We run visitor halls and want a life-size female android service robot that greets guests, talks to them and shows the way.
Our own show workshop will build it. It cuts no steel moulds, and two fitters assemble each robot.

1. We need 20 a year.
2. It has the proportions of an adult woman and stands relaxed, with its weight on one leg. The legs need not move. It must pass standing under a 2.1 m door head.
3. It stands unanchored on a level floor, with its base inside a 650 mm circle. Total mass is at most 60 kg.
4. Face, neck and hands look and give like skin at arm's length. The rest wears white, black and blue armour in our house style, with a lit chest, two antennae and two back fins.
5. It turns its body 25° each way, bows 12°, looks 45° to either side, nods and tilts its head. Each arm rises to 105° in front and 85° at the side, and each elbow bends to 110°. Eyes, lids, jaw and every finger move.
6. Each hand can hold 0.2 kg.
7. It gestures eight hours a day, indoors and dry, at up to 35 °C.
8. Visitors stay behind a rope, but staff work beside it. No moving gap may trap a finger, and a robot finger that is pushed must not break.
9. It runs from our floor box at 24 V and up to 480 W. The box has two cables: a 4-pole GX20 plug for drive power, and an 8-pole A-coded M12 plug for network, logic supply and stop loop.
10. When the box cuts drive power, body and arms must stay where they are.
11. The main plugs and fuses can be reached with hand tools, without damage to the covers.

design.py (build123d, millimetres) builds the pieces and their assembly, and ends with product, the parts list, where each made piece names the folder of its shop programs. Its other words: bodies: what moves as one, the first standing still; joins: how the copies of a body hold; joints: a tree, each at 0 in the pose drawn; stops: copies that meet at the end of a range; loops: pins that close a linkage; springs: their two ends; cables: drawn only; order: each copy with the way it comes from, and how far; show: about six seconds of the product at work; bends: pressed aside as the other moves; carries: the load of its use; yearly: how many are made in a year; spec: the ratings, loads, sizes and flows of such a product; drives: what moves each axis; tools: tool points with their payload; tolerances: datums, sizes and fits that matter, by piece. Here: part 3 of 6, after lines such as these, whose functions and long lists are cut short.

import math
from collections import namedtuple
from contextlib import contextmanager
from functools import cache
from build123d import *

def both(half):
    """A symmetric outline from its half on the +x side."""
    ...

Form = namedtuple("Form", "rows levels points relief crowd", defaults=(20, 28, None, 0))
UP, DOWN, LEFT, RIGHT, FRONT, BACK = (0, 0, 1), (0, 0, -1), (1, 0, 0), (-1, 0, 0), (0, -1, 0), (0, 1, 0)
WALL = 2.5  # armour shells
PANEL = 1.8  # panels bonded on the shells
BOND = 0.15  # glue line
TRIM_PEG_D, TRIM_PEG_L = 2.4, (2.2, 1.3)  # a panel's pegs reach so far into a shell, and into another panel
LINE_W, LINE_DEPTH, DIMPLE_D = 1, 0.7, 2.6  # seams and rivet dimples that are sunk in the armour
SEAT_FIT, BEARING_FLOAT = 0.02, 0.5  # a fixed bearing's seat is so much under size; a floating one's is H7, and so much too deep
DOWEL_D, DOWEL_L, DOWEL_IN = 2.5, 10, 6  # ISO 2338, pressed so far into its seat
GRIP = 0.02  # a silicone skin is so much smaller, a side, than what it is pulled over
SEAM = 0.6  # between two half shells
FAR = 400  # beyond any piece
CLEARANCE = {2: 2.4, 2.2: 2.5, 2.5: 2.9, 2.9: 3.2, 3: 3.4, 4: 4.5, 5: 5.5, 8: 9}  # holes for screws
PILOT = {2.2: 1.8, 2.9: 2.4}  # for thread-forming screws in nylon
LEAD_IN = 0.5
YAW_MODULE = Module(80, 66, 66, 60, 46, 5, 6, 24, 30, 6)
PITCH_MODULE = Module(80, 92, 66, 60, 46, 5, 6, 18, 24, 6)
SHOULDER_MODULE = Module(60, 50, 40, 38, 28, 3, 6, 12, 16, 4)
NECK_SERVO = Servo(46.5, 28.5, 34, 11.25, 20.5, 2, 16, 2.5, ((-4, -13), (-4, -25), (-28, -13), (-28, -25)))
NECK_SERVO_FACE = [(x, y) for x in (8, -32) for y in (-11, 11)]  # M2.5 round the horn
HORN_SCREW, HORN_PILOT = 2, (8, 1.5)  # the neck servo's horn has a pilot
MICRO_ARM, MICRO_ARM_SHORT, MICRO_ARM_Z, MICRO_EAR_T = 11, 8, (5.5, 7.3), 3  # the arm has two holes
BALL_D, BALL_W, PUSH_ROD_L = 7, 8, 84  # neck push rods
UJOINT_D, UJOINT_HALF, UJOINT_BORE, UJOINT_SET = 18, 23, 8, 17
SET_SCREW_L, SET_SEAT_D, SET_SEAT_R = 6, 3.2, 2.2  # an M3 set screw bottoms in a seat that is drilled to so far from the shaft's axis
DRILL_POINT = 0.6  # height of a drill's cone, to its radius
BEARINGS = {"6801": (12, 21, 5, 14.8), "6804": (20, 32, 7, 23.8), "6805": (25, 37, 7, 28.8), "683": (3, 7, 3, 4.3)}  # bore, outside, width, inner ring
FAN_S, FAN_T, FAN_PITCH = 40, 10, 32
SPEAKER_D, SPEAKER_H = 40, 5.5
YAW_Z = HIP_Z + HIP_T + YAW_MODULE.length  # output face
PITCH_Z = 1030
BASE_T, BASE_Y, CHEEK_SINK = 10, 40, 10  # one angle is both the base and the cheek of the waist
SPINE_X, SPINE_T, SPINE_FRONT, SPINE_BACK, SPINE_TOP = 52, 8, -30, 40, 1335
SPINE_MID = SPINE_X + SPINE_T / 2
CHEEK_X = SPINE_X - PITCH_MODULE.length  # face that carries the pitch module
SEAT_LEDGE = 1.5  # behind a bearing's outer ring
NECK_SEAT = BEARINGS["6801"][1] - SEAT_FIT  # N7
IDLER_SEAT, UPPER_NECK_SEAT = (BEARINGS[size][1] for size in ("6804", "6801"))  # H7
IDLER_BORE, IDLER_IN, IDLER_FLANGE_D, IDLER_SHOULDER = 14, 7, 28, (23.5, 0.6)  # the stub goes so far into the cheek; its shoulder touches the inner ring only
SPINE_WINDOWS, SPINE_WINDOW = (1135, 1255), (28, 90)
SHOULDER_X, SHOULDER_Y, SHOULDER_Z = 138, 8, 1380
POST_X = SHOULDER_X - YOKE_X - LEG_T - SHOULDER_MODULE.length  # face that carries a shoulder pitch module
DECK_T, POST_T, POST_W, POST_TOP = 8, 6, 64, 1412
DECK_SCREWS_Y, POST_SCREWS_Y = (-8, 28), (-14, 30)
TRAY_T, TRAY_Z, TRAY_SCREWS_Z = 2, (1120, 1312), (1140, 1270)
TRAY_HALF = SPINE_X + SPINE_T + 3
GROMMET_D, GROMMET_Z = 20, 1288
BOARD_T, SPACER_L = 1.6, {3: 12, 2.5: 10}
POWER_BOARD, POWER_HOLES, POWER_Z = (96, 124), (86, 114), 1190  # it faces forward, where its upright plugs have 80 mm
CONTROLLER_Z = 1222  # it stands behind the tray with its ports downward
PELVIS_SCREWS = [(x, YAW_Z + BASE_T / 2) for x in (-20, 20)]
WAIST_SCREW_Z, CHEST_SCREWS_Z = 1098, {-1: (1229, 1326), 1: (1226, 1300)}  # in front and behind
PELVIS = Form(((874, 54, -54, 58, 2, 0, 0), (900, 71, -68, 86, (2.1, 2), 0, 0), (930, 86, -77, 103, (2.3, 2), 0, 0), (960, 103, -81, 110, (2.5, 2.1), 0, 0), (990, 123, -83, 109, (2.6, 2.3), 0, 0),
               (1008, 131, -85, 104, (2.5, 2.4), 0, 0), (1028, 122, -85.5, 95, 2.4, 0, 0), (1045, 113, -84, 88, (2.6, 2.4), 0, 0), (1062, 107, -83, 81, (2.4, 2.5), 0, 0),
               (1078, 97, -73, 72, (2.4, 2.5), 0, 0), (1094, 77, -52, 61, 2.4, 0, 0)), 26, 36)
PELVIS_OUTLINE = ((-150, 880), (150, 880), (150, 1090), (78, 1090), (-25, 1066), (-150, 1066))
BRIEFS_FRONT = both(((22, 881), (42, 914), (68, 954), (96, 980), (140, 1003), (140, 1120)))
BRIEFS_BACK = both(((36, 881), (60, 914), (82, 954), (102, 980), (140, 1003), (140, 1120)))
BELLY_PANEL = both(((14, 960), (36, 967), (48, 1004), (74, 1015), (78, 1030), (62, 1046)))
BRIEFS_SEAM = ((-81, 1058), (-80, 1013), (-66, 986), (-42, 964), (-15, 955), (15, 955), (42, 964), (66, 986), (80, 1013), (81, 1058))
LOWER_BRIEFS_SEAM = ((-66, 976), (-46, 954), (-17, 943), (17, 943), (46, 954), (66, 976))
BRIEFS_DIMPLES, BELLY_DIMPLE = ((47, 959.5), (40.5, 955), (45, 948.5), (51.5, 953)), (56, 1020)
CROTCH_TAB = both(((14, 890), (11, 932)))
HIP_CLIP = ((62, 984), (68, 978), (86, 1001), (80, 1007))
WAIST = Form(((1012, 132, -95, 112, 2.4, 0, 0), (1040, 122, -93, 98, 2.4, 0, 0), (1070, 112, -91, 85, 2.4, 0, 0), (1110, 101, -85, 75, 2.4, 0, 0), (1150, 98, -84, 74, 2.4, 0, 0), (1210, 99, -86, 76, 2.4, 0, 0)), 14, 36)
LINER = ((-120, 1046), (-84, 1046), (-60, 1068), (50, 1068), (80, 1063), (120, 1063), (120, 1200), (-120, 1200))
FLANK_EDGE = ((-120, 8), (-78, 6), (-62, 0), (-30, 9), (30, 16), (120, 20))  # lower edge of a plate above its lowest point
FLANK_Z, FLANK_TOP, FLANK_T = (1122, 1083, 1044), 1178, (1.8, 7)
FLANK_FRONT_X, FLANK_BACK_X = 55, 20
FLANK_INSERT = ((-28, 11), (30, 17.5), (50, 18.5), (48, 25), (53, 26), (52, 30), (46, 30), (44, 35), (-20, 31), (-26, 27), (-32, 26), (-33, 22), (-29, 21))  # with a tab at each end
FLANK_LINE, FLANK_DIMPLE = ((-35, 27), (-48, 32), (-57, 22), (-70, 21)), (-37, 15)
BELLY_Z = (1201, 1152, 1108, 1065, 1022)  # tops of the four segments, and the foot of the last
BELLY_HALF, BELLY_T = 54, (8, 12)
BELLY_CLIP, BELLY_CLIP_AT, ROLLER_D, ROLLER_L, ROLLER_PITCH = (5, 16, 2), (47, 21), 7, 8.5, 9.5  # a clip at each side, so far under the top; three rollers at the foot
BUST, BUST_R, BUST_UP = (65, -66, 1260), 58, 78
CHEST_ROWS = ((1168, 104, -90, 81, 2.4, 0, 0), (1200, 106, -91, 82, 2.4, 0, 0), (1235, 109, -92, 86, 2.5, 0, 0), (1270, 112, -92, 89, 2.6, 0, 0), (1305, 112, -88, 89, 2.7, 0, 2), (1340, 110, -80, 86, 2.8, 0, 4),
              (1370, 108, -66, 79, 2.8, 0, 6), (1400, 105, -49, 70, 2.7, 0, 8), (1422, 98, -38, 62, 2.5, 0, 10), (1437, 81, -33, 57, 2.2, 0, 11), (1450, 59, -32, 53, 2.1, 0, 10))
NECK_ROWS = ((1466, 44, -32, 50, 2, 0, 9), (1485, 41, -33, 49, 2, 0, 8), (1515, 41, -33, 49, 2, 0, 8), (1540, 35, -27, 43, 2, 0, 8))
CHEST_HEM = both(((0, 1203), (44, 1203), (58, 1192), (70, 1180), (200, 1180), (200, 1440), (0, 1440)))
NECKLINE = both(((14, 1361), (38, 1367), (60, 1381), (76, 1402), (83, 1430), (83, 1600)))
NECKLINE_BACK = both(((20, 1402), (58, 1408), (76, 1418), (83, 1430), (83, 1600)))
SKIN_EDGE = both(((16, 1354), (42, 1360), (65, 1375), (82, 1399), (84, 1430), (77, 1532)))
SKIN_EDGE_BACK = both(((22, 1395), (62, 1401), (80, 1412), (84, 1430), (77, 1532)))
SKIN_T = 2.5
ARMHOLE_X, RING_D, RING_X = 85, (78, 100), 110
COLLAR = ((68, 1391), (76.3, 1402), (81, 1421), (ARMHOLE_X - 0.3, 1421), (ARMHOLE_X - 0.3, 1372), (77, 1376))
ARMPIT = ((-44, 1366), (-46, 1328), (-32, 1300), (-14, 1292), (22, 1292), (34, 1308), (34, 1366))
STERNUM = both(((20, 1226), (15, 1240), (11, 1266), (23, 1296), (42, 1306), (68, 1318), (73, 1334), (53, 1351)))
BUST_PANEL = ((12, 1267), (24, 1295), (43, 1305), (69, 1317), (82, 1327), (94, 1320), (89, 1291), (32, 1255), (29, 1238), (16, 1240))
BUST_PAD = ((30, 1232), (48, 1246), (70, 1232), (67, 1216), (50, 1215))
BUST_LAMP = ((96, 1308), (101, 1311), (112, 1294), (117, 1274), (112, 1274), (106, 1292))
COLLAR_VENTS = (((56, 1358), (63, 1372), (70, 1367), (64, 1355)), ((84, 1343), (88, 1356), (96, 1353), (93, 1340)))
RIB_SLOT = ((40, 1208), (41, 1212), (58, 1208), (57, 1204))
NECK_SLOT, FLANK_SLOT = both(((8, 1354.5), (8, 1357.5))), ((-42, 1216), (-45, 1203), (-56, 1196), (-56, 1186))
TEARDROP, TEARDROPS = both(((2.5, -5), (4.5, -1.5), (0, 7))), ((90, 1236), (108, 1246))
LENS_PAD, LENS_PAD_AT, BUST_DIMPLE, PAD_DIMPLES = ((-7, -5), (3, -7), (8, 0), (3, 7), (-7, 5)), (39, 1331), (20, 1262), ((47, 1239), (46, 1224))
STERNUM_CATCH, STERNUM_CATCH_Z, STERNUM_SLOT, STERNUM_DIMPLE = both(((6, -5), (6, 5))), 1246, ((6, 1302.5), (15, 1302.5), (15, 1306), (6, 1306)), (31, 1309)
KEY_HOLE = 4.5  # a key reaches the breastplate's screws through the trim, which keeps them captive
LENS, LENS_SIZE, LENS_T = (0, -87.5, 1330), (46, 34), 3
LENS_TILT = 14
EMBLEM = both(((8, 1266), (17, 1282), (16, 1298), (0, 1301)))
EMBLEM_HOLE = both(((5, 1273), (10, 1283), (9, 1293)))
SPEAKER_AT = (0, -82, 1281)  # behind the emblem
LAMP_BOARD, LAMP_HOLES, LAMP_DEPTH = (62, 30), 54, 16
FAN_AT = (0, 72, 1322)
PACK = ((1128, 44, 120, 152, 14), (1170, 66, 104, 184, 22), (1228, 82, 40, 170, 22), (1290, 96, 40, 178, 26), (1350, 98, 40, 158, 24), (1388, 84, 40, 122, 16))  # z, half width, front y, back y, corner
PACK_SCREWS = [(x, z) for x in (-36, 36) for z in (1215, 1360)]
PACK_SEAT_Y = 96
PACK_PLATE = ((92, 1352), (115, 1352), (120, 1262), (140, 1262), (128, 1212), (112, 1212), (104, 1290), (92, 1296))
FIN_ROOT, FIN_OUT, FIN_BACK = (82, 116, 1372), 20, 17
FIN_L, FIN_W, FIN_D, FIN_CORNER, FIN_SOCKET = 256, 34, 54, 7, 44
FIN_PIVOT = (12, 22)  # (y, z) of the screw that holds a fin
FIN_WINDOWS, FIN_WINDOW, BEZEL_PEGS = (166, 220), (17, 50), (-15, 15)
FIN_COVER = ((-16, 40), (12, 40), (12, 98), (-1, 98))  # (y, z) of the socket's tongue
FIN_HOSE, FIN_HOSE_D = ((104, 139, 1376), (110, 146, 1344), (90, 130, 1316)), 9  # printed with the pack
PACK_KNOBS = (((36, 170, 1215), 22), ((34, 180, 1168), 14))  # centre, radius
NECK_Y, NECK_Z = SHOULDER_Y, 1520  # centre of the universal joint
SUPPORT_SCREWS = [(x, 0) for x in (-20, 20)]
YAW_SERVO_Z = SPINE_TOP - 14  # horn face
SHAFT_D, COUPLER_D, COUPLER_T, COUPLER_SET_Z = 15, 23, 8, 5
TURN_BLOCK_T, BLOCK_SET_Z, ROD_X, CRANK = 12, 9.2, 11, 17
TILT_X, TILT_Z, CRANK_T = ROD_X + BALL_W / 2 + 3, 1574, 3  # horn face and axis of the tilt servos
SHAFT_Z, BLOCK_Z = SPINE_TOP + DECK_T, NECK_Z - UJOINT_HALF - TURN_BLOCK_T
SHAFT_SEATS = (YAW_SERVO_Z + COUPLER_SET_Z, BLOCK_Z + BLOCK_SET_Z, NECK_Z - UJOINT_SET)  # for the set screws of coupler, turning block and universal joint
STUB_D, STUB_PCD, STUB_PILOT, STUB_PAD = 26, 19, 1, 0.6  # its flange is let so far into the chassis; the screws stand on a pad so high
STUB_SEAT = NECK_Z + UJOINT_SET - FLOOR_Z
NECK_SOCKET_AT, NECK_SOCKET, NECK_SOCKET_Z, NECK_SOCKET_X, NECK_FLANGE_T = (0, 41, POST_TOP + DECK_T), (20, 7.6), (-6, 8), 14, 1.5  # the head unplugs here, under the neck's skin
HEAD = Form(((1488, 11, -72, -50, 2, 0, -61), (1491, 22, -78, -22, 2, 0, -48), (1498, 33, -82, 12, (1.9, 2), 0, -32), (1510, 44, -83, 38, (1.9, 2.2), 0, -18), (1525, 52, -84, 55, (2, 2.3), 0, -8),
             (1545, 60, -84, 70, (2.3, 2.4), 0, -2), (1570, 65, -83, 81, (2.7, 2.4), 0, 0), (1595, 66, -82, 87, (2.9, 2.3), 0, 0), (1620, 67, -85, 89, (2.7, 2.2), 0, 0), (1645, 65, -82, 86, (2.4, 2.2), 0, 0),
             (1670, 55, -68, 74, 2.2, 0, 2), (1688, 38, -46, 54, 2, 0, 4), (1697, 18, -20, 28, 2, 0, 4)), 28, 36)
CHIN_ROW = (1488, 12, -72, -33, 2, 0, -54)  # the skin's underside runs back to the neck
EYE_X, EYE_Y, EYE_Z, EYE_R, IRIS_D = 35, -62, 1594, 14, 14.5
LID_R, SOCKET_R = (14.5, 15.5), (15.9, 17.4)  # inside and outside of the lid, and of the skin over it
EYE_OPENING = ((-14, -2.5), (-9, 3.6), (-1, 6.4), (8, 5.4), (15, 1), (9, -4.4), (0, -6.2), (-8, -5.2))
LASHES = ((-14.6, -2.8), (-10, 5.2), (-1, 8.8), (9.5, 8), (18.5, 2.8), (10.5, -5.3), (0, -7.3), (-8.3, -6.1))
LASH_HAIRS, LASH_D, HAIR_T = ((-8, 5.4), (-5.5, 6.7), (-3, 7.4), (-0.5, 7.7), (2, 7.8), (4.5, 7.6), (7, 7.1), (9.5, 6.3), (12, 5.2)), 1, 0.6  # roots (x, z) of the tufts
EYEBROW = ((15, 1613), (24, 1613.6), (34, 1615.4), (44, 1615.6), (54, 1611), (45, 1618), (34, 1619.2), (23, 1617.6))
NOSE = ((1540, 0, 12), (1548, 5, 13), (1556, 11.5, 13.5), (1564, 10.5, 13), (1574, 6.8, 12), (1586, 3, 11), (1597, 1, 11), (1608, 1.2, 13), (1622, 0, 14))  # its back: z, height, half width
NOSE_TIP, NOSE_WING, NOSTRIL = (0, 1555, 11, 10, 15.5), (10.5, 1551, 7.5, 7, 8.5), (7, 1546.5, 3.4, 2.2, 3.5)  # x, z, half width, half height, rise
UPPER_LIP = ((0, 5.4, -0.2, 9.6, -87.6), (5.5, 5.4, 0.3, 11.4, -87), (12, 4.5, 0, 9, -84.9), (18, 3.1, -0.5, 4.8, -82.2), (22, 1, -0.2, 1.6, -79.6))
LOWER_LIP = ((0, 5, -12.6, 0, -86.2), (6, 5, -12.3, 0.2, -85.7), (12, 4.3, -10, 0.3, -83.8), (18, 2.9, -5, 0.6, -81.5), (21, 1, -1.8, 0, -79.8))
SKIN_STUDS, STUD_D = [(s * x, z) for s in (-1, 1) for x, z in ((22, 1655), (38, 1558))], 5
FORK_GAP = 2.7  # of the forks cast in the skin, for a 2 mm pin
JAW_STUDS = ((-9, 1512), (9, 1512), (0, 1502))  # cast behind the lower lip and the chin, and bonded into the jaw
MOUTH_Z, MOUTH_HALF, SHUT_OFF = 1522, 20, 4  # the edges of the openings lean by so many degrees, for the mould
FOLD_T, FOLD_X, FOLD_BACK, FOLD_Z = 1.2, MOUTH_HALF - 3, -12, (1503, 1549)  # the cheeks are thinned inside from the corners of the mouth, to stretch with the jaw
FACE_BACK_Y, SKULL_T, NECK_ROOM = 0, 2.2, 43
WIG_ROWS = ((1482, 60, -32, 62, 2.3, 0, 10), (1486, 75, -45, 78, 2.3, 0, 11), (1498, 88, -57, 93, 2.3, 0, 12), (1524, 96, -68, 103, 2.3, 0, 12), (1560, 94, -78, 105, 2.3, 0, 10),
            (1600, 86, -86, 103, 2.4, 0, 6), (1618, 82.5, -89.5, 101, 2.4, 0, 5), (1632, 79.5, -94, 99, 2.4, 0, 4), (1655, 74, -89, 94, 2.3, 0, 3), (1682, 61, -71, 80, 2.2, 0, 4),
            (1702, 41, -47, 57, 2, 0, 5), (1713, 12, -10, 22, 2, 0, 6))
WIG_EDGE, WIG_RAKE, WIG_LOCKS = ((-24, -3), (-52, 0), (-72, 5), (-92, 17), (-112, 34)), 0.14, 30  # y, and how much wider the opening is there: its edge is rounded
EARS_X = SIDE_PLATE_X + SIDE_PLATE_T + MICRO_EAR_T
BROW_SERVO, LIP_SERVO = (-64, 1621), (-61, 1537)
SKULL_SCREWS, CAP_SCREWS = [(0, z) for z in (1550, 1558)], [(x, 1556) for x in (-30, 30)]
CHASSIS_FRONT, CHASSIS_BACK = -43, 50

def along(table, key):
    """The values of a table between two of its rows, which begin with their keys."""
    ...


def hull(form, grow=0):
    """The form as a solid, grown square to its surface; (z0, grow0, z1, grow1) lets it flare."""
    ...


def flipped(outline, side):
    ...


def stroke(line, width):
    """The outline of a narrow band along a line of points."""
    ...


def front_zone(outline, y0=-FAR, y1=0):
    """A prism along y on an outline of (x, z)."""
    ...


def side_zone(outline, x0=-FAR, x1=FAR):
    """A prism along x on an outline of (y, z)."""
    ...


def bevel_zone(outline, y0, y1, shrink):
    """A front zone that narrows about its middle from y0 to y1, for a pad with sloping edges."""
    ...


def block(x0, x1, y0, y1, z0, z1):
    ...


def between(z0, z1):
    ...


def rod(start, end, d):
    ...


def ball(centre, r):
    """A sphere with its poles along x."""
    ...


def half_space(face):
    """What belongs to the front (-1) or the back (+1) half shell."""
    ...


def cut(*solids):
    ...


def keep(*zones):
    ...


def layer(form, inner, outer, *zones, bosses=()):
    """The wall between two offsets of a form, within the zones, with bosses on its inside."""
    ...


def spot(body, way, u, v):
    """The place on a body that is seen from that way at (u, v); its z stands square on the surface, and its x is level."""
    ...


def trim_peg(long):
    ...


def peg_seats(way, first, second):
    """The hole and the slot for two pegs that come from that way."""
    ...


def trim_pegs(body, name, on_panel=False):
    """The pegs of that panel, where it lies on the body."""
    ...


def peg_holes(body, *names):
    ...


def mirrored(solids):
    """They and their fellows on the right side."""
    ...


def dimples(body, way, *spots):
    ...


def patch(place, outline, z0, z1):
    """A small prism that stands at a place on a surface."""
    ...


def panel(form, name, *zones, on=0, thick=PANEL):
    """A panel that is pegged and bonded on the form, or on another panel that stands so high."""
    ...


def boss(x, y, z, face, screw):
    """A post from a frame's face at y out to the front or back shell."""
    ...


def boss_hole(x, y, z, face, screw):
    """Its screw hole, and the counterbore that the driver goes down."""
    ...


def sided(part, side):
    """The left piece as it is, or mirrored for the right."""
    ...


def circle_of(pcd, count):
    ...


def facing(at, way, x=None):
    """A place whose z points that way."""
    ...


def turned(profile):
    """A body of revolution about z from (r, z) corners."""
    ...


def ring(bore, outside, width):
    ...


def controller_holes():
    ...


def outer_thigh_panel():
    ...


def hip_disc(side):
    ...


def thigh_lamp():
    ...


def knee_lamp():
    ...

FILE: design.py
def make_left_outer_thigh_panel():
    return sided(outer_thigh_panel(), 1)


def make_right_outer_thigh_panel():
    return sided(outer_thigh_panel(), -1)


def make_left_hip_disc():
    return hip_disc(1)


def make_right_hip_disc():
    return hip_disc(-1)


def make_left_thigh_lamp():
    return sided(thigh_lamp(), 1)


def make_right_thigh_lamp():
    return sided(thigh_lamp(), -1)


def make_left_knee_lamp():
    return sided(knee_lamp(), 1)


def make_right_knee_lamp():
    return sided(knee_lamp(), -1)


# ---------------------------------------------------------------- waist and chest frame


def flange_holes(m, output, *dowels):
    """In a sketch: the H7 pilot bore, the bolt circle and the dowel's H7 hole for one end of a module. Two angles are for the left and the right arm."""
    pcd = m.out_pcd if output else m.rear_pcd
    Circle(m.pilot / 2, mode=Mode.SUBTRACT)
    with Locations(*circle_of(pcd, m.count)):
        Circle(CLEARANCE[m.screw] / 2, mode=Mode.SUBTRACT)
    with Locations(*(Vector(pcd / 2, 0).rotate(Axis.Z, angle) for angle in dowels)):
        Circle(m.dowel / 2, mode=Mode.SUBTRACT)


def round_inside(sketch, radius=6):
    """Leaves room for the end mill in the outline's inside corners."""
    face = sketch.faces()[0]
    plane = Plane(face)
    inside = lambda v: sum(face.is_inside(Vector(v) + plane.x_dir * 0.2 * math.cos(k / 6 * math.pi / 4) + plane.y_dir * 0.2 * math.sin(k / 6 * math.pi / 4)) for k in range(48))
    fillet([v for v in face.outer_wire().vertices() if inside(v) > 25], radius)


def lead_in(part, d, where=lambda centre: True):
    """Chamfers the mouths of a bore."""
    chamfer([e for e in part.edges().filter_by(GeomType.CIRCLE) if e.is_closed and abs(2 * e.radius - d) < 0.01 and where(e.arc_center)], LEAD_IN)


def edge_taps(d, *mouths):
    """Blind tapped holes, each given by its mouth and the way in."""
    cut(*(rod(at, Vector(at) + Vector(way) * 3.5 * d, d) for at, way in mouths))


def dowel_seats(*mouths):
    """Blind reamed holes, each given by its mouth and the way in."""
    cut(*(rod(at, Vector(at) + Vector(way) * (DOWEL_IN + 1.5), DOWEL_D) for at, way in mouths))


def make_waist_base():
    """An angle: its foot lies on the yaw module's output, its cheek carries the pitch module and the idler."""
    m, x0, high = PITCH_MODULE, CHEEK_X - BASE_T, PITCH_Z - YAW_Z
    with BuildPart() as base:
        with BuildSketch() as foot:
            with Locations(((x0 + BASE_Y) / 2, 0)):
                Rectangle(BASE_Y - x0, 2 * BASE_Y)
            fillet(foot.vertices().group_by(Axis.X)[-1], 8)
            flange_holes(YAW_MODULE, True, 0)
        extrude(amount=BASE_T)
        with BuildSketch(Plane((x0, 0, high), x_dir=(0, 1, 0), z_dir=(1, 0, 0))):
            Circle(BASE_Y)
            with Locations((0, -high / 2)):
                Rectangle(2 * BASE_Y, high)
            flange_holes(m, False, 0)
        extrude(amount=BASE_T)
        lead_in(base, YAW_MODULE.pilot, lambda centre: centre.Z < 1)
        lead_in(base, m.pilot, lambda centre: centre.X < x0 + 1)
        cut(*(rod((x0, y, high + z), (x0 + BASE_T / 2, y, high + z), CHEEK_SINK) for y, z in circle_of(m.rear_pcd, m.count)))
        edge_taps(4, *(((x, face * BASE_Y, BASE_T / 2), (0, -face, 0)) for x, _ in PELVIS_SCREWS for face in (-1, 1)))
    return base.part


def make_idler_stub():
    """Pressed into the cheek up to its flange; z = 0 is the shoulder for the bearing's inner ring."""
    bore, _, width, _ = BEARINGS["6804"]
    r, seat, hole, flange, (shoulder, step) = PITCH_MODULE.pilot / 2 + 0.015, bore / 2 + 0.003, IDLER_BORE / 2, IDLER_FLANGE_D / 2, IDLER_SHOULDER
    cheek = BASE_T - CHEEK_X - SPINE_X
    end = cheek - IDLER_IN
    return turned(((hole, end), (r - 0.5, end), (r, end + 0.5), (r, cheek), (flange, cheek), (flange, -step), (shoulder / 2, -step), (shoulder / 2, 0),
                   (seat, 0), (seat, width - 0.7), (seat - 0.5, width - 0.2), (hole, width - 0.2)))

def spine_plate(side):
    """Its x is the trunk's y and its origin lies on the pitch axis. The left one is driven; the idler bearing floats in the right one."""
    top, mid = SPINE_TOP - PITCH_Z, (SPINE_FRONT + SPINE_BACK) / 2
    with BuildPart() as plate:
        with BuildSketch() as outline:
            Circle(-SPINE_FRONT)
            Polygon((SPINE_FRONT, 0), (-SPINE_FRONT, 0), (-SPINE_FRONT, 12), (SPINE_BACK, 50), (SPINE_BACK, top), (SPINE_FRONT, top), align=None)
            round_inside(outline, 20)
            with Locations(*((mid, z - PITCH_Z) for z in SPINE_WINDOWS)):
                RectangleRounded(*SPINE_WINDOW, 10, mode=Mode.SUBTRACT)
            if side > 0:
                flange_holes(PITCH_MODULE, True, 0)
            else:
                Circle(IDLER_SEAT / 2, mode=Mode.SUBTRACT)
        extrude(amount=SPINE_T)
        lead_in(plate, PITCH_MODULE.pilot if side > 0 else IDLER_SEAT)
        edge_taps(4, *(((SPINE_FRONT, z - PITCH_Z, SPINE_T / 2), (1, 0, 0)) for z in (WAIST_SCREW_Z, *CHEST_SCREWS_Z[-1])),
                  *(((SPINE_BACK, z - PITCH_Z, SPINE_T / 2), (-1, 0, 0)) for z in (WAIST_SCREW_Z, *CHEST_SCREWS_Z[1], *TRAY_SCREWS_Z)),
                  *(((y, top, SPINE_T / 2), (0, -1, 0)) for y in DECK_SCREWS_Y))
    return plate.part


def post_screws():
    return [(s * (POST_X - POST_T / 2), y - SHOULDER_Y) for s in (-1, 1) for y in POST_SCREWS_Y]


def post_dowels():
    """They bring the neck's two bearings into line."""
    return [(s * (POST_X - POST_T / 2), 0) for s in (-1, 1)]


def yaw_servo_screws():
    return [(-y, x) for x, y in NECK_SERVO_FACE]


def make_shoulder_deck():
    """Its origin lies on the neck's axis."""
    seat, width = NECK_SEAT, BEARINGS["6801"][2]
    with BuildPart() as deck:
        with BuildSketch():
            with Locations((0, (SPINE_FRONT + SPINE_BACK) / 2 - SHOULDER_Y)):
                RectangleRounded(2 * (SPINE_X + SPINE_T), SPINE_BACK - SPINE_FRONT, 4)
            Circle(seat / 2 - SEAT_LEDGE, mode=Mode.SUBTRACT)
            for d, points in ((4, [(s * SPINE_MID, y - SHOULDER_Y) for s in (-1, 1) for y in DECK_SCREWS_Y]), (3, post_screws()), (2.5, yaw_servo_screws())):
                with Locations(*points):
                    Circle(CLEARANCE[d] / 2, mode=Mode.SUBTRACT)
            with Locations(*post_dowels()):
                Circle(DOWEL_D / 2, mode=Mode.SUBTRACT)
        extrude(amount=DECK_T)
        cut(rod((0, 0, DECK_T), (0, 0, DECK_T - width), seat))
        lead_in(deck, seat, lambda centre: centre.Z > DECK_T - 1)
    return deck.part


def make_shoulder_post():
    """Its origin lies on the shoulder's axis."""
    low, high = SPINE_TOP + DECK_T - SHOULDER_Z, POST_TOP - SHOULDER_Z
    with BuildPart() as post:
        with BuildSketch():
            with Locations((0, (low + high) / 2)):
                Rectangle(POST_W, high - low)
            flange_holes(SHOULDER_MODULE, False, 0)
        extrude(amount=POST_T)
        lead_in(post, SHOULDER_MODULE.pilot)
        edge_taps(3, *(((y - SHOULDER_Y, z, POST_T / 2), (0, way, 0)) for y in POST_SCREWS_Y for z, way in ((low, 1), (high, -1))))
        dowel_seats(*(((0, z, POST_T / 2), (0, way, 0)) for z, way in ((low, 1), (high, -1))))
    return post.part


def make_neck_deck():
    """The upper bearing floats in it; the lower one takes the head's weight."""
    seat, width = UPPER_NECK_SEAT, BEARINGS["6801"][2] + BEARING_FLOAT
    with BuildPart() as deck:
        with BuildSketch():
            RectangleRounded(2 * POST_X + 2, POST_W - 8, 5)
            Circle(seat / 2 - SEAT_LEDGE, mode=Mode.SUBTRACT)
            with Locations(*post_screws()):
                Circle(CLEARANCE[3] / 2, mode=Mode.SUBTRACT)
            with Locations(*SUPPORT_SCREWS):
                Circle(1.5, mode=Mode.SUBTRACT)  # M3
            with Locations(*post_dowels()):
                Circle(DOWEL_D / 2, mode=Mode.SUBTRACT)
        extrude(amount=DECK_T)
        cut(rod((0, 0, 0), (0, 0, width), seat))
        lead_in(deck, seat, lambda centre: centre.Z < 1)
    return deck.part


def tray_holes():
    """(x, z, diameter) in the tray's web."""
    spacers = [(x, POWER_Z + z, CLEARANCE[3]) for x, z in corners(POWER_HOLES)] + [(x, CONTROLLER_Z + z, CLEARANCE[2.5]) for x, z in controller_holes()]
    return spacers + [(s * SPINE_MID, z, CLEARANCE[4]) for s in (-1, 1) for z in TRAY_SCREWS_Z + CHEST_SCREWS_Z[1]] + [(0, GROMMET_Z, GROMMET_D)]


def make_board_tray():
    """Its y is the height from the floor."""
    with BuildPart() as tray:
        with BuildSketch():
            with Locations((0, sum(TRAY_Z) / 2)):
                RectangleRounded(2 * TRAY_HALF, TRAY_Z[1] - TRAY_Z[0], 3)
            for x, z, d in tray_holes():
                with Locations((x, z)):
                    Circle(d / 2, mode=Mode.SUBTRACT)
        extrude(amount=TRAY_T)
    return tray.part


def board(size, holes, d):
    with BuildPart() as pcb:
        with BuildSketch():
            RectangleRounded(*size, 2)
            with Locations(*holes):
                Circle(d / 2, mode=Mode.SUBTRACT)
        extrude(amount=BOARD_T)
    return pcb.part


def corners(pitch):
    return [(a * pitch[0] / 2, b * pitch[1] / 2) for a in (-1, 1) for b in (-1, 1)]


def make_power_board():
    return board(POWER_BOARD, corners(POWER_HOLES), 3.2)


def make_lamp_board():
    return board(LAMP_BOARD, [(s * LAMP_HOLES / 2, 0) for s in (-1, 1)], 2.7)


# ---------------------------------------------------------------- pelvis, waist and chest armour


def pelvis_seats(face):
    return [(x, face * BASE_Y, z, face, 4) for x, z in PELVIS_SCREWS]


def pelvis_liner(face):
    seats = pelvis_seats(face)
    with BuildPart() as liner:
        add(layer(PELVIS, -2, 0, side_zone(PELVIS_OUTLINE) & half_space(face), bosses=[boss(*s) for s in seats]))
        cut(*(hole for s in seats for hole in boss_hole(*s)), *peg_holes(hull(PELVIS), "pelvis back" if face > 0 else "pelvis front"))
    return liner.part


def make_pelvis_front():
    face = hull(PELVIS, WALL)
    with BuildPart() as shell:
        add(panel(PELVIS, "pelvis front", front_zone(BRIEFS_FRONT, -FAR, -SEAM / 2) & side_zone(PELVIS_OUTLINE), thick=WALL))
        cut(*(front_zone(stroke(line, wide), -FAR, -20).cut(hull(PELVIS, WALL - 0.9)) for line, wide in ((BRIEFS_SEAM, 1.4), (LOWER_BRIEFS_SEAM, LINE_W))))
        cut(*peg_holes(face, "belly panel", "crotch tab"), *mirrored(peg_holes(face, "hip clip") + dimples(face, FRONT, *BRIEFS_DIMPLES)))
    return shell.part


def make_pelvis_back():
    return panel(PELVIS, "pelvis back", front_zone(BRIEFS_BACK, SEAM / 2, FAR) & side_zone(PELVIS_OUTLINE), thick=WALL)


def pelvis_trim(name, outline):
    return panel(PELVIS, name, front_zone(outline), on=WALL)


def waist_seats(face):
    return [(s * SPINE_MID, SPINE_BACK if face > 0 else SPINE_FRONT, WAIST_SCREW_Z, face, 4) for s in (-1, 1)]


def waist_liner(face):
    seats = waist_seats(face)
    with BuildPart() as liner:
        add(layer(WAIST, -2, 0, side_zone(LINER) & half_space(face), bosses=[boss(*s) for s in seats]))
        cut(*(hole for s in seats for hole in boss_hole(*s)), *mirrored(peg_holes(hull(WAIST), *(f"flank plate {k}" for k in range(len(FLANK_Z))))),
            *peg_holes(hull(WAIST), *(f"belly segment {k}" for k in range(len(BELLY_Z) - 1))))
    return liner.part


def flank_flare(k, more=0):
    return (FLANK_Z[k] + 55, FLANK_T[0] + more, FLANK_Z[k], FLANK_T[1] + more)


@cache
def flank_plate(k):
    """A lamella that flares downward and meets the one above it."""
    lower = [(y, FLANK_Z[k] + z) for y, z in FLANK_EDGE]
    upper = [(y, FLANK_Z[k - 1] + z - 0.5) for y, z in FLANK_EDGE] if k else [(y, FLANK_TOP) for y in (-120, 120)]
    face, zone = hull(WAIST, flank_flare(k)), side_zone(lower + upper[::-1], FLANK_BACK_X, FAR).cut(block(0, FLANK_FRONT_X, -FAR, 0, 0, 5 * FAR))
    with BuildPart() as plate:
        add(layer(WAIST, BOND, flank_flare(k), zone, bosses=trim_pegs(hull(WAIST), f"flank plate {k}")))
        cut(side_zone(stroke([(y, FLANK_Z[k] + z) for y, z in FLANK_LINE], LINE_W), 0, FAR).cut(hull(WAIST, flank_flare(k, -LINE_DEPTH))))
        cut(*peg_holes(face, f"flank insert {k}"), *dimples(face, LEFT, (FLANK_DIMPLE[0], FLANK_Z[k] + FLANK_DIMPLE[1])))
        cut(rod((FLANK_FRONT_X + 12, -FAR, FLANK_Z[k] + 14), (FLANK_FRONT_X + 12, 0, FLANK_Z[k] + 14), 3))  # rivet dimple
    return plate.part


@cache
def flank_insert(k):
    zone = side_zone([(y, FLANK_Z[k] + z) for y, z in FLANK_INSERT], 40, FAR)
    return layer(WAIST, flank_flare(k, BOND), flank_flare(k, PANEL), zone, bosses=trim_pegs(hull(WAIST, flank_flare(k)), f"flank insert {k}"))


def belly_flare(k, more=0):
    return (BELLY_Z[k], BELLY_T[0] + more, BELLY_Z[k + 1], BELLY_T[1] + more)


def belly_segment(k):
    top, foot, face, floor = BELLY_Z[k], BELLY_Z[k + 1] + 0.8, hull(WAIST, belly_flare(k)), hull(WAIST, belly_flare(k, -3))
    outline = both(((BELLY_HALF - 20, foot), (BELLY_HALF - 3, foot + 9), (BELLY_HALF, top - 14), (BELLY_HALF - 12, top)))
    (wide, high, proud), hinge = BELLY_CLIP, spot(floor, FRONT, 0, foot + 5.5)
    with BuildPart() as segment:
        add(layer(WAIST, BOND, belly_flare(k), bevel_zone(outline, -74, -112, 5), bosses=trim_pegs(hull(WAIST), f"belly segment {k}")))
        cut(front_zone(both(((19, foot - 2), (16, foot + 11)))).cut(floor))  # hinge recess
        add([hinge * rod((n * ROLLER_PITCH - ROLLER_L / 2, 0, 0), (n * ROLLER_PITCH + ROLLER_L / 2, 0, 0), ROLLER_D) for n in (-1, 0, 1)])
        add(mirrored([spot(face, FRONT, BELLY_CLIP_AT[0], top - BELLY_CLIP_AT[1]) * block(-wide / 2, wide / 2, -high / 2, high / 2, -2, proud)]))
        cut(*peg_holes(face, f"belly insert {k}"))
    return segment.part


def belly_insert(k):
    top = BELLY_Z[k] - 4
    return layer(WAIST, belly_flare(k, BOND), belly_flare(k, 2.2), front_zone(both(((25, top - 14), (32, top)))), bosses=trim_pegs(hull(WAIST, belly_flare(k)), f"belly insert {k}"))


def soft_max(a, b, blend):
    h = max(blend - abs(a - b), 0) / blend
    return max(a, b) + h * h * blend / 4


def bump(x, z, x0, z0, wide, high):
    return math.exp(-((x - x0) / wide) ** 2 - ((z - z0) / high) ** 2)


def chest_relief(p):
    """The breastplate's two domes, and the collar bones in the skin."""
    if p.Y > 0:
        return p
    r = math.hypot(p.X, p.Y)
    along = (abs(p.X) * BUST[0] + p.Y * BUST[1]) / r
    rise = (p.Z - BUST[2]) * (BUST_R / BUST_UP if p.Z > BUST[2] else 1)
    chord = BUST_R ** 2 - rise ** 2 - (BUST[0] ** 2 + BUST[1] ** 2 - along ** 2)
    out = soft_max(r, along + math.sqrt(chord), 9) if chord > 0 else r
    bones = 3 * bump(abs(p.X), p.Z - 0.15 * abs(p.X), 42, 1411, 28, 8) - 2.5 * bump(p.X, p.Z, 0, 1424, 13, 12)
    return Vector(p.X * out / r, p.Y * out / r - bones, p.Z)


CHEST = Form(CHEST_ROWS + NECK_ROWS, 46, 56, chest_relief, 0.35)
LENS_PLACE = facing(LENS, (0, -math.cos(math.radians(LENS_TILT)), math.sin(math.radians(LENS_TILT))), (1, 0, 0))


def lens_block(more, z0, z1):
    return LENS_PLACE * block(-LENS_SIZE[0] / 2 - more, LENS_SIZE[0] / 2 + more, -LENS_SIZE[1] / 2 - more, LENS_SIZE[1] / 2 + more, z0, z1)


def armholes():
    return [rod((s * ARMHOLE_X, SHOULDER_Y, SHOULDER_Z), (s * FAR, SHOULDER_Y, SHOULDER_Z), RING_D[1] + 2 * BOND) for s in (-1, 1)]


def chest_seats(face):
    return [(s * SPINE_MID, SPINE_BACK + TRAY_T if face > 0 else SPINE_FRONT, z, face, 4) for s in (-1, 1) for z in CHEST_SCREWS_Z[face]]


def key_holes():
    return [rod((x, y, z), (x, -FAR, z), KEY_HOLE) for x, y, z, *_ in chest_seats(-1)]


def make_breastplate():
    (x, y, z), face = SPEAKER_AT, hull(CHEST)
    lamp_posts = [LENS_PLACE * rod((s * LAMP_HOLES / 2, 0, -LAMP_DEPTH), (s * LAMP_HOLES / 2, 0, 10), 6) for s in (-1, 1)]
    zone = front_zone(CHEST_HEM, -FAR, SHOULDER_Y - SEAM / 2).cut(front_zone(NECKLINE, -FAR, FAR), *armholes())
    with BuildPart() as shell:
        add(layer(CHEST, -WALL, 0, zone, bosses=[*(boss(*s) for s in chest_seats(-1)), *lamp_posts, rod((x, y, z), (x, -FAR, z), SPEAKER_D + 2)]))
        cut(*(hole for s in chest_seats(-1) for hole in boss_hole(*s)), lens_block(-2, -LAMP_DEPTH, 20), front_zone(EMBLEM_HOLE), rod((x, y, z), (x, y - 4, z), SPEAKER_D - 5),
            *(LENS_PLACE * rod((s * LAMP_HOLES / 2, 0, -LAMP_DEPTH), (s * LAMP_HOLES / 2, 0, 7 - LAMP_DEPTH), PILOT[2.2]) for s in (-1, 1)),
            *(front_zone(flipped(vent, s)) for vent in (*COLLAR_VENTS, RIB_SLOT) for s in (-1, 1)), front_zone(NECK_SLOT), *mirrored([side_zone(stroke(FLANK_SLOT, 4), 70, FAR)]),
            *mirrored([patch(spot(face, FRONT, *at), TEARDROP, -1.3, 2) for at in TEARDROPS]),
            *peg_holes(face, "sternum panel"), *mirrored(peg_holes(face, "bust panel", "bust pad", "bust lamp", "collar yoke", "armpit panel")))
    return shell.part


def fan_screws():
    return [(FAN_AT[0] + x, FAN_AT[2] + z) for x, z in corners((FAN_PITCH, FAN_PITCH))]


def make_back_shell():
    x, y, z = FAN_AT
    zone = block(-FAR, FAR, SHOULDER_Y + SEAM / 2, FAR, CHEST_HEM[3][1], 1440).cut(front_zone(NECKLINE_BACK, -FAR, FAR), *armholes())
    with BuildPart() as shell:
        add(layer(CHEST, -WALL, 0, zone, bosses=[*(boss(*s) for s in chest_seats(1)), block(x - FAN_S / 2, x + FAN_S / 2, y, FAR, z - FAN_S / 2, z + FAN_S / 2)]))
        add([rod((px, 60, pz), (px, PACK_SEAT_Y, pz), 9).cut(hull(CHEST, -1)) for px, pz in PACK_SCREWS])
        cut(*(hole for s in chest_seats(1) for hole in boss_hole(*s)), rod((x, 0, z), (x, FAR, z), 37), *(rod((px, y, pz), (px, y + 8, pz), PILOT[2.9]) for px, pz in fan_screws()),
            *(rod((px, PACK_SEAT_Y, pz), (px, PACK_SEAT_Y - 10.5, pz), PILOT[2.9]) for px, pz in PACK_SCREWS), *mirrored(peg_holes(hull(CHEST), "rear armpit panel")))
    return shell.part


def make_shoulder_ring():
    """Lines the armhole and stands over the shoulder as a hoop; z runs outward from the trunk's middle."""
    r, R = RING_D[0] / 2, RING_D[1] / 2
    with BuildPart() as hoop:
        add(turned(((r + 8, ARMHOLE_X + BOND), (R, ARMHOLE_X + BOND), (R, RING_X - 4), (R - 3, RING_X), (r + 8, RING_X))))
        keep(block(BOND, FAR, -FAR, FAR, 0, FAR))  # each chest shell carries a half, and comes off past the arm
    return hoop.part


@cache
def collar_yoke():
    return panel(CHEST, "collar yoke", front_zone(COLLAR))


@cache
def armpit_panel(face):
    zone = side_zone(ARMPIT, ARMHOLE_X + 5, FAR).cut(*armholes()) & (Pos(0, SHOULDER_Y, 0) * half_space(face))
    return panel(CHEST, "rear armpit panel" if face > 0 else "armpit panel", zone)


def chest_trim(name, outline, thick=PANEL):
    return panel(CHEST, name, front_zone(outline, -FAR, -44), thick=thick)


@cache
def bust_panel():
    with BuildPart() as trim:
        add(chest_trim("bust panel", BUST_PANEL))
        cut(*dimples(hull(CHEST, PANEL), FRONT, BUST_DIMPLE))
    return trim.part


@cache
def bust_pad():
    with BuildPart() as pad:
        add(chest_trim("bust pad", BUST_PAD, 3))
        add(spot(hull(CHEST, 3), FRONT, SPINE_MID, CHEST_SCREWS_Z[-1][0]) * turned(((0, -1.5), (6.5, -1.5), (6.5, 0.5), (5.5, 1.3), (0, 1.3))))
        cut(*key_holes(), *dimples(hull(CHEST, 3), FRONT, *PAD_DIMPLES))
    return pad.part


@cache
def bust_lamp():
    return chest_trim("bust lamp", BUST_LAMP)


def make_sternum_panel():
    with BuildPart() as sternum:
        add(hull(CHEST, 3))
        keep(front_zone(STERNUM))
        add(lens_block(3, -12, 1))  # bezel
        add(mirrored([patch(spot(hull(CHEST, 3), FRONT, *LENS_PAD_AT), LENS_PAD, -2, 2)]))
        add(patch(spot(hull(CHEST, 3), FRONT, 0, STERNUM_CATCH_Z), STERNUM_CATCH, -2, 5))
        cut(*key_holes(), *mirrored([front_zone(STERNUM_SLOT).cut(hull(CHEST, 1.5)), *dimples(hull(CHEST, 3), FRONT, STERNUM_DIMPLE)]))
        cut(hull(CHEST, BOND).cut(*trim_pegs(hull(CHEST), "sternum panel")))
        cut(lens_block(BOND, 1 - LENS_T, 9), lens_block(-2, -LAMP_DEPTH, 9), front_zone(EMBLEM_HOLE), *peg_holes(hull(CHEST, 3), "chest emblem"))
    return sternum.part


def make_chest_lens():
    with BuildPart() as lens:
        with BuildSketch():
            RectangleRounded(*LENS_SIZE, 1)
        extrude(amount=LENS_T)
    return lens.part


def make_chest_emblem():
    return panel(CHEST, "chest emblem", front_zone(EMBLEM).cut(front_zone(EMBLEM_HOLE)), on=3, thick=3)


def neck_zone():
    return front_zone(SKIN_EDGE, -FAR, SHOULDER_Y).fuse(front_zone(SKIN_EDGE_BACK, SHOULDER_Y, FAR))


def neck_slit():
    """Under the hair at the nape, for the set screws and the head's harness."""
    return front_zone(both(((8, 1480), (13, 1560))), SHOULDER_Y + 20, FAR)


def make_neck_skin():
    with BuildPart() as skin:
        add(layer(CHEST, -WALL - BOND - SKIN_T, -WALL - BOND, neck_zone()))
        cut(neck_slit())
    return skin.part


def neck_socket_screws():
    return [(s * NECK_SOCKET_X, NECK_SOCKET_AT[1]) for s in (-1, 1)]


def make_neck_support():
    outer, floor, (wide, deep) = GRIP - WALL - BOND - SKIN_T, POST_TOP + DECK_T, (size / 2 + BOND for size in NECK_SOCKET)
    bosses = [block(-25, 25, -FAR, FAR, floor - 1, floor + 3), *(rod((x, y, floor), (x, y, floor + 7), 6) for x, y in neck_socket_screws())]
    with BuildPart() as support:
        add(layer(CHEST, outer - 2, outer, side_zone(((-90, 1372), (-30, 1372), (-30, floor), (90, floor), (90, 1460), (-90, 1460)), -64, 64), bosses=bosses))
        cut(rod((0, SHOULDER_Y, floor - 2), (0, SHOULDER_Y, floor + 4), 20), *(rod((x, SHOULDER_Y + y, floor - 2), (x, SHOULDER_Y + y, floor + 4), CLEARANCE[3]) for x, y in SUPPORT_SCREWS))
        cut(Pos(NECK_SOCKET_AT) * block(-wide, wide, -deep, deep, -2, 4), *(rod((x, y, floor - 2), (x, y, floor + 8), PILOT[2.2]) for x, y in neck_socket_screws()))
    return support.part


# ---------------------------------------------------------------- back pack and fins


def pack_hull(grow):
    """The faceted body of the pack; above its tail, its front lies inside the back shell."""
    last, rims = len(PACK) - 1, []
    for k, (z, half, front, back, corner) in enumerate(PACK):
        x, y, z = half + grow, back + grow, z + grow * ((k == last) - (k == 0))
        rims.append(Wire.make_polygon([(a, b, z) for a, b in both(((x, front - grow), (x, y - corner), (x - corner, y)))]))
    return Solid.make_loft(rims, ruled=True)


def fin_place(side):
    return Pos(side * FIN_ROOT[0], *FIN_ROOT[1:]) * Rot(-FIN_BACK, 0, 0) * Rot(0, side * FIN_OUT, 0)


def fin_bar(grow, z0, z1):
    x, y, c = FIN_W / 2 + grow, FIN_D / 2 + grow, FIN_CORNER + 0.6 * grow
    return Solid.extrude(Face(Wire.make_polygon([(a, b, z0) for a, b in both(((x - c / 2, -y), (x, c / 2 - y), (x, y - 2 * c), (x - c, y)))])), (0, 0, z1 - z0))


def pack_seats():
    return [(x, PACK_SEAT_Y, z, 1, 2.9) for x, z in PACK_SCREWS]


def pack_knobs(grow):
    return mirrored([ball(centre, r + grow) for centre, r in PACK_KNOBS])


def fin_hose():
    arc = Edge.make_three_point_arc(*FIN_HOSE)
    return Solid.sweep(Face(Wire.make_circle(FIN_HOSE_D / 2, Plane(arc @ 0, z_dir=arc % 0))), arc)


def make_back_pack():
    seats = pack_seats()
    with BuildPart() as pack:
        add([pack_hull(0), *pack_knobs(0), *mirrored([fin_hose()])])
        cut(pack_hull(-WALL).fuse(*pack_knobs(-WALL)).cut(*(boss(*s) for s in seats)))
        for s in (-1, 1):
            add([fin_place(s) * fin_bar(3, -4, FIN_SOCKET), fin_place(s) * rod((0, *FIN_PIVOT), (s * (FIN_W / 2 + 8), *FIN_PIVOT), 30)])  # socket and its pivot cap
            add(fin_place(s) * side_zone(FIN_COVER, s * FIN_W / 2, s * (FIN_W / 2 + 3)))
            cut(fin_place(s) * fin_bar(0.2, 0, FIN_L), *(fin_place(s) * rod((s * x, *FIN_PIVOT), (s * 40, *FIN_PIVOT), d) for x, d in ((0, 3.2), (FIN_W / 2 + 4, 6.5))))
        cut(hull(CHEST, 0.5), block(-FAR, FAR, 0, 62, 0, 5 * FAR))
        cut(*(hole for s in seats for hole in boss_hole(*s)), *mirrored(peg_holes(pack_hull(0), "pack plate")), *(block(-26, 26, 120, FAR, z, z + 4) for z in range(1296, 1345, 9)))  # vents
        add(pack.solids().sort_by(SortBy.VOLUME)[-1], mode=Mode.REPLACE)
    return pack.part


@cache
def pack_plate():
    with BuildPart() as plate:
        add(pack_hull(WALL))
        keep(side_zone(PACK_PLATE, 40, FAR))
        cut(pack_hull(BOND).cut(*trim_pegs(pack_hull(0), "pack plate")))
    return plate.part


def make_back_fin():
    with BuildPart() as fin:
        add(fin_bar(0, 0, FIN_L))
        chamfer(fin.faces().sort_by(Axis.Z)[-1].edges(), 3)
        cut(fin_bar(-WALL, 36, FIN_L - 6), rod((0, -10, 0), (0, -10, 36), 14), rod((-FIN_W, *FIN_PIVOT), (FIN_W, *FIN_PIVOT), PILOT[2.9]))
        for z in FIN_WINDOWS:
            cut(*peg_seats(FRONT, *(facing((0, -FIN_D / 2, z + along), FRONT) for along in BEZEL_PEGS)))
    return fin.part


def make_fin_bezel():
    with BuildPart() as bezel:
        with BuildSketch():
            RectangleRounded(FIN_WINDOW[0] + 4, FIN_WINDOW[1], 2)
        extrude(amount=6, taper=12)
        add([Pos(0, along, 0) * trim_peg(TRIM_PEG_L[0]) & between(-FAR, 1) for along in BEZEL_PEGS])
        with Locations((0, 0, 6)):
            Box(FIN_WINDOW[0] - 4 + 2 * BOND, FIN_WINDOW[1] - 10 + 2 * BOND, 4, mode=Mode.SUBTRACT)
    return bezel.part


def make_fin_window():
    with BuildPart() as window:
        with BuildSketch():
            RectangleRounded(FIN_WINDOW[0] - 4, FIN_WINDOW[1] - 10, 1)
        extrude(amount=2)
    return window.part


def make_left_spine_plate():
    return spine_plate(1)


def make_right_spine_plate():
    return spine_plate(-1)


def make_pelvis_liner_front():
    return pelvis_liner(-1)


def make_pelvis_liner_back():
    return pelvis_liner(1)


def make_belly_panel():
    with BuildPart() as belly:
        add(pelvis_trim("belly panel", BELLY_PANEL))
        cut(*mirrored(dimples(hull(PELVIS, WALL + PANEL), FRONT, BELLY_DIMPLE)))
    return belly.part


def make_crotch_tab():
    return pelvis_trim("crotch tab", CROTCH_TAB)


def make_left_hip_clip():
    return sided(pelvis_trim("hip clip", HIP_CLIP), 1)


def make_right_hip_clip():
    return sided(pelvis_trim("hip clip", HIP_CLIP), -1)


def make_waist_liner_front():
    return waist_liner(-1)


def make_waist_liner_back():
    return waist_liner(1)


def make_left_upper_flank_plate():
    return sided(flank_plate(0), 1)


def make_right_upper_flank_plate():
    return sided(flank_plate(0), -1)


def make_left_middle_flank_plate():
    return sided(flank_plate(1), 1)


def make_right_middle_flank_plate():
    return sided(flank_plate(1), -1)


def make_left_lower_flank_plate():
    return sided(flank_plate(2), 1)


def make_right_lower_flank_plate():
    return sided(flank_plate(2), -1)


def make_left_upper_flank_insert():
    return sided(flank_insert(0), 1)


def make_right_upper_flank_insert():
    return sided(flank_insert(0), -1)


def make_left_middle_flank_insert():
    return sided(flank_insert(1), 1)


def make_right_middle_flank_insert():
    return sided(flank_insert(1), -1)


def make_left_lower_flank_insert():
    return sided(flank_insert(2), 1)


def make_right_lower_flank_insert():
    return sided(flank_insert(2), -1)


def make_first_belly_segment():
    return belly_segment(0)


def make_second_belly_segment():
    return belly_segment(1)


def make_third_belly_segment():
    return belly_segment(2)


def make_fourth_belly_segment():
    return belly_segment(3)


def make_first_belly_insert():
    return belly_insert(0)


def make_second_belly_insert():
    return belly_insert(1)


def make_third_belly_insert():
    return belly_insert(2)


def make_fourth_belly_insert():
    return belly_insert(3)


def make_left_collar_yoke():
    return sided(collar_yoke(), 1)


def make_right_collar_yoke():
    return sided(collar_yoke(), -1)


def make_left_armpit_panel():
    return sided(armpit_panel(-1), 1)


def make_right_armpit_panel():
    return sided(armpit_panel(-1), -1)


def make_left_rear_armpit_panel():
    return sided(armpit_panel(1), 1)


def make_right_rear_armpit_panel():
    return sided(armpit_panel(1), -1)


def make_left_bust_panel():
    return sided(bust_panel(), 1)


def make_right_bust_panel():
    return sided(bust_panel(), -1)


def make_left_bust_pad():
    return sided(bust_pad(), 1)


def make_right_bust_pad():
    return sided(bust_pad(), -1)


def make_left_bust_lamp():
    return sided(bust_lamp(), 1)


def make_right_bust_lamp():
    return sided(bust_lamp(), -1)


def make_left_pack_plate():
    return sided(pack_plate(), 1)


def make_right_pack_plate():
    return sided(pack_plate(), -1)

# ---------------------------------------------------------------- neck


def set_seat(z, way):
    """The drilled seat of a set screw in a shaft along z."""
    r = SET_SEAT_D / 2
    return facing((0, 0, z), way) * turned(((0, SET_SEAT_R - DRILL_POINT * r), (r, SET_SEAT_R), (r, UJOINT_BORE), (0, UJOINT_BORE)))


def make_neck_shaft():
    """z = 0 is the shoulder that stands on the lower bearing."""
    r, between = BEARINGS["6801"][0] / 2 + 0.003, POST_TOP - SHAFT_Z
    end, top, low = UJOINT_BORE / 2 - 0.01, BLOCK_Z - SHAFT_Z, YAW_SERVO_Z + HORN_PILOT[1] + 0.5 - SHAFT_Z
    tip = top + TURN_BLOCK_T + 10
    with BuildPart() as shaft:
        add(turned(((0, low), (end - 0.5, low), (end, low + 0.5), (end, -6), (r - 0.5, -6), (r, -5.5), (r, 0), (SHAFT_D / 2, 0), (SHAFT_D / 2, between), (r, between), (r, between + 6), (r - 0.1, between + 6.5),
                    (r - 0.1, top), (end, top), (end, tip - 0.5), (end - 0.5, tip), (0, tip))))
        cut(*(set_seat(z - SHAFT_Z, (0, 1, 0)) for z in SHAFT_SEATS))
    return shaft.part


def make_neck_coupler():
    """Its one bore centres the horn's pilot on the shaft."""
    with BuildPart() as coupler:
        add(ring(UJOINT_BORE, COUPLER_D, COUPLER_T))
        with Locations(*circle_of(NECK_SERVO.horn_pcd, 4)):
            Hole(CLEARANCE[2] / 2)
        cut(rod((0, 0, COUPLER_SET_Z), (COUPLER_D, 0, COUPLER_SET_Z), 3))  # M3 set screw
    return coupler.part


def make_neck_servo_mount():
    high = SPINE_TOP - YAW_SERVO_Z + NECK_SERVO.horn_t
    with BuildPart() as mount:
        with BuildSketch():
            with Locations((0, -12)):
                RectangleRounded(30, 48, 3)
            Circle(COUPLER_D / 2 + 0.4, mode=Mode.SUBTRACT)
            with Locations(*yaw_servo_screws()):
                Circle(CLEARANCE[2.5] / 2, mode=Mode.SUBTRACT)
            with Locations(*[(0.9 * x, 0.9 * y) for x, y in yaw_servo_screws() if y > 0]):  # the two holes beside the coupler open into its room
                Circle(1.2, mode=Mode.SUBTRACT)
        extrude(amount=high)
        cut(block(-7, 7, 0, 20, -1, high))  # the key reaches the set screw here
    return mount.part


def make_turning_block():
    """Turns with the neck shaft and anchors the two push rods."""
    half = ROD_X - BALL_W / 2
    with BuildPart() as part:
        with BuildSketch():
            with Locations((0, (CRANK + 5 - 9) / 2)):
                RectangleRounded(2 * half, CRANK + 5 + 9, 3)
            Circle(UJOINT_BORE / 2, mode=Mode.SUBTRACT)
        extrude(amount=TURN_BLOCK_T)
        z = TILT_Z - PUSH_ROD_L - BLOCK_Z
        cut(rod((-half, CRANK, z), (half, CRANK, z), 3), rod((0, 0, BLOCK_SET_Z), (0, CRANK + 6, BLOCK_SET_Z), 3))  # M3 for the balls and the set screw
    return part.part


def stub_screws():
    """One stands in front, so that all three keep clear of the push rods' windows."""
    return [(-y, x) for x, y in circle_of(STUB_PCD, 3)]


def make_head_stub():
    r = UJOINT_BORE / 2 - 0.01
    with BuildPart() as stub:
        add(turned(((0, -13), (r - 0.5, -13), (r, -12.5), (r, -3), (STUB_D / 2, -3), (STUB_D / 2, STUB_PILOT), (0, STUB_PILOT))))
        cut(*(rod((x, y, -3), (x, y, STUB_PILOT), 3) for x, y in stub_screws()), set_seat(STUB_SEAT, (1, 0, 0)))  # M3
    return stub.part


def make_tilt_crank():
    with BuildPart() as crank:
        with BuildSketch():
            Circle(11)
            SlotCenterPoint((CRANK / 2, 0), (CRANK, 0), 9)
            Circle(HORN_PILOT[0] / 2, mode=Mode.SUBTRACT)
            with Locations(*circle_of(NECK_SERVO.horn_pcd, 4)):
                Circle(CLEARANCE[2] / 2, mode=Mode.SUBTRACT)
            with Locations((CRANK, 0)):
                Circle(1.5, mode=Mode.SUBTRACT)  # M3
        extrude(amount=CRANK_T)
    return crank.part


# ---------------------------------------------------------------- face, skull and hair


def dome(x, z, x0, z0, wide, high, rise):
    return rise * math.exp(-math.hypot((x - x0) / wide, (z - z0) / high) ** 2.6)


def face_relief(p):
    """Nose, mouth, chin, cheeks, brow ridges and the lids' bulge."""
    x, z = abs(p.X), p.Z
    if p.Y > -30:
        return p
    high, wide = along(NOSE, z)
    rise = sum(part ** 4 for part in (high * bump(x, 0, 0, 0, wide, 1), dome(x, z, *NOSE_TIP), dome(x, z, *NOSE_WING))) ** 0.25 - dome(x, z, *NOSTRIL)
    rise += 5 * bump(x, z, 0, MOUTH_Z + 4, 24, 15) + 3 * bump(x, z, 0, MOUTH_Z + 10, 13, 6) - 1.1 * bump(x, z, 0, MOUTH_Z + 14, 3.2, 5)  # muzzle and philtrum
    rise += 3.5 * bump(x, z, 0, 1498, 15, 8) + 5.5 * bump(x, z, 35, 1561, 19, 20) + 1.5 * bump(x, z, 30, 1614, 22, 7)
    depth = -p.Y + rise * min((-30 - p.Y) / 20, 1)
    over_eye = SOCKET_R[1] ** 2 - (x - EYE_X) ** 2 - (z - EYE_Z) ** 2
    return Vector(p.X, -(soft_max(depth, math.sqrt(over_eye) - EYE_Y, 3) if over_eye > 0 else depth), z)


def wig_relief(p):
    """Locks that fall from the crown."""
    swell = 1 + 0.005 * math.cos(WIG_LOCKS * math.atan2(p.X, 8 - p.Y))
    return Vector(p.X * swell, 8 + (p.Y - 8) * swell, p.Z)


FACE = Form((CHIN_ROW, *HEAD.rows[1:]), 96, 80, face_relief, 0.72)
WIG = Form(WIG_ROWS, 22, 3 * WIG_LOCKS, wig_relief)


def eye_centre(side):
    return Vector(side * EYE_X, EYE_Y, EYE_Z)


def almond(outline, y, shrink=0):
    """A smooth outline with a corner at its first and its middle point, drawn in by so much."""
    xs, zs = zip(*outline)
    x0, z0, wide, high = (min(xs) + max(xs)) / 2, (min(zs) + max(zs)) / 2, max(xs) - min(xs), max(zs) - min(zs)
    points, half = [Vector(x0 + (x - x0) * (1 - 2 * shrink / wide), y, z0 + (z - z0) * (1 - 2 * shrink / high)) for x, z in outline], len(outline) // 2
    return Wire([Edge.make_spline(points[:half + 1]), Edge.make_spline(points[half:] + points[:1])])


def curved_zone(outline):
    return Solid.extrude(Face(almond(outline, -FAR)), (0, FAR - 45, 0))


def window(outline, y, before, behind):
    """An opening that has its outline at y, and narrows inward."""
    return Solid.make_loft([almond(outline, y + step, step * math.tan(math.radians(SHUT_OFF))) for step in (-before, behind)], ruled=True)


def round_eye(outline, side=1):
    return [(side * (EYE_X + x), EYE_Z + z) for x, z in outline]


@cache
def skin_y(x, z, form=HEAD):
    """How far forward the form stands there."""
    return min(point.Y for point, _ in hull(form).find_intersection_points(Axis((x, -FAR, z), (0, 1, 0))))


def skin_anchors():
    """Forks cast inside the skin, in which the pins of the brow and lip servos work."""
    x = EARS_X + MICRO_ARM_Z[1] + 0.7
    return [block(s * x, s * (x + 4.6), -100, y - MICRO_ARM + 2, z - 5.6, z + 5.6).cut(block(-40, 40, y - MICRO_ARM - FORK_GAP / 2 - 0.2, 0, z - FORK_GAP / 2, z + FORK_GAP / 2)) for s in (-1, 1) for y, z in (BROW_SERVO, LIP_SERVO)]


def face_openings():
    mouth = ((-MOUTH_HALF, MOUTH_Z), (-7, MOUTH_Z + 1.2), (7, MOUTH_Z + 1.2), (MOUTH_HALF, MOUTH_Z), (7, MOUTH_Z - 1.2), (-7, MOUTH_Z - 1.2))
    return [window(mouth, -84, 13, 10), *(window(round_eye(EYE_OPENING, s), EYE_Y - SOCKET_R[0] + 2, 9, 13) for s in (-1, 1))]


def lip(half):
    rows = [(x, deep, low, high, 2.2, y) for x, deep, low, high, y in (*((-x, *rest) for x, *rest in half[:0:-1]), *half)]
    return facing((0, 0, MOUTH_Z), LEFT, BACK) * hull(Form(tuple(rows), 17, 10))


@cache
def face_outside():
    with BuildPart() as face:
        add(hull(FACE))
        for half in (UPPER_LIP, LOWER_LIP):
            add(lip(half))
    return face.part


def neck_room():
    return rod((0, NECK_Y, 1470), (0, NECK_Y, 1540), 2 * NECK_ROOM)


@cache
def face_room():
    """The inside of the face skin."""
    studs = [rod((x, -FAR, z), (x, skin_y(x, z) + 9, z), STUD_D) for x, z in (*SKIN_STUDS, *JAW_STUDS)]
    folds = [hull(FACE, -FOLD_T) & block(s * FOLD_X, s * FAR, -FAR, FOLD_BACK, *FOLD_Z) for s in (-1, 1)]
    return hull(HEAD, -SKIN_T).fuse(*(ball(eye_centre(s), SOCKET_R[0]) for s in (-1, 1)), *folds).cut(*skin_anchors(), *studs)


def make_face_skin():
    with BuildPart() as skin:
        add(face_outside())
        keep(block(-FAR, FAR, -FAR, FACE_BACK_Y, 0, 5 * FAR))
        cut(face_room())
        cut(neck_room(), *face_openings())
    return skin.part


@cache
def lash_strip():
    with BuildPart() as lashes:
        add(layer(FACE, 0.1, 0.1 + HAIR_T, curved_zone(round_eye(LASHES)).cut(curved_zone(round_eye(EYE_OPENING)))))
        for (out, _), (x, z) in zip(LASH_HAIRS, round_eye(LASH_HAIRS)):
            add(facing((x, skin_y(x, z, FACE) - HAIR_T, z), (out / 16 + 0.15, -1, 0.55)) * Solid.make_cone(LASH_D / 2, 0.15, 6 + out / 6))
    return lashes.part


@cache
def eyebrow():
    return layer(FACE, 0.1, 0.1 + HAIR_T, curved_zone(EYEBROW))


def skull_layer(zone, bosses):
    return layer(HEAD, -SKIN_T - BOND - SKULL_T, -SKIN_T - BOND, zone, bosses=bosses)


def skull_seats():
    return [(x, CHASSIS_FRONT, z, -1, 2.2) for x, z in SKULL_SCREWS]
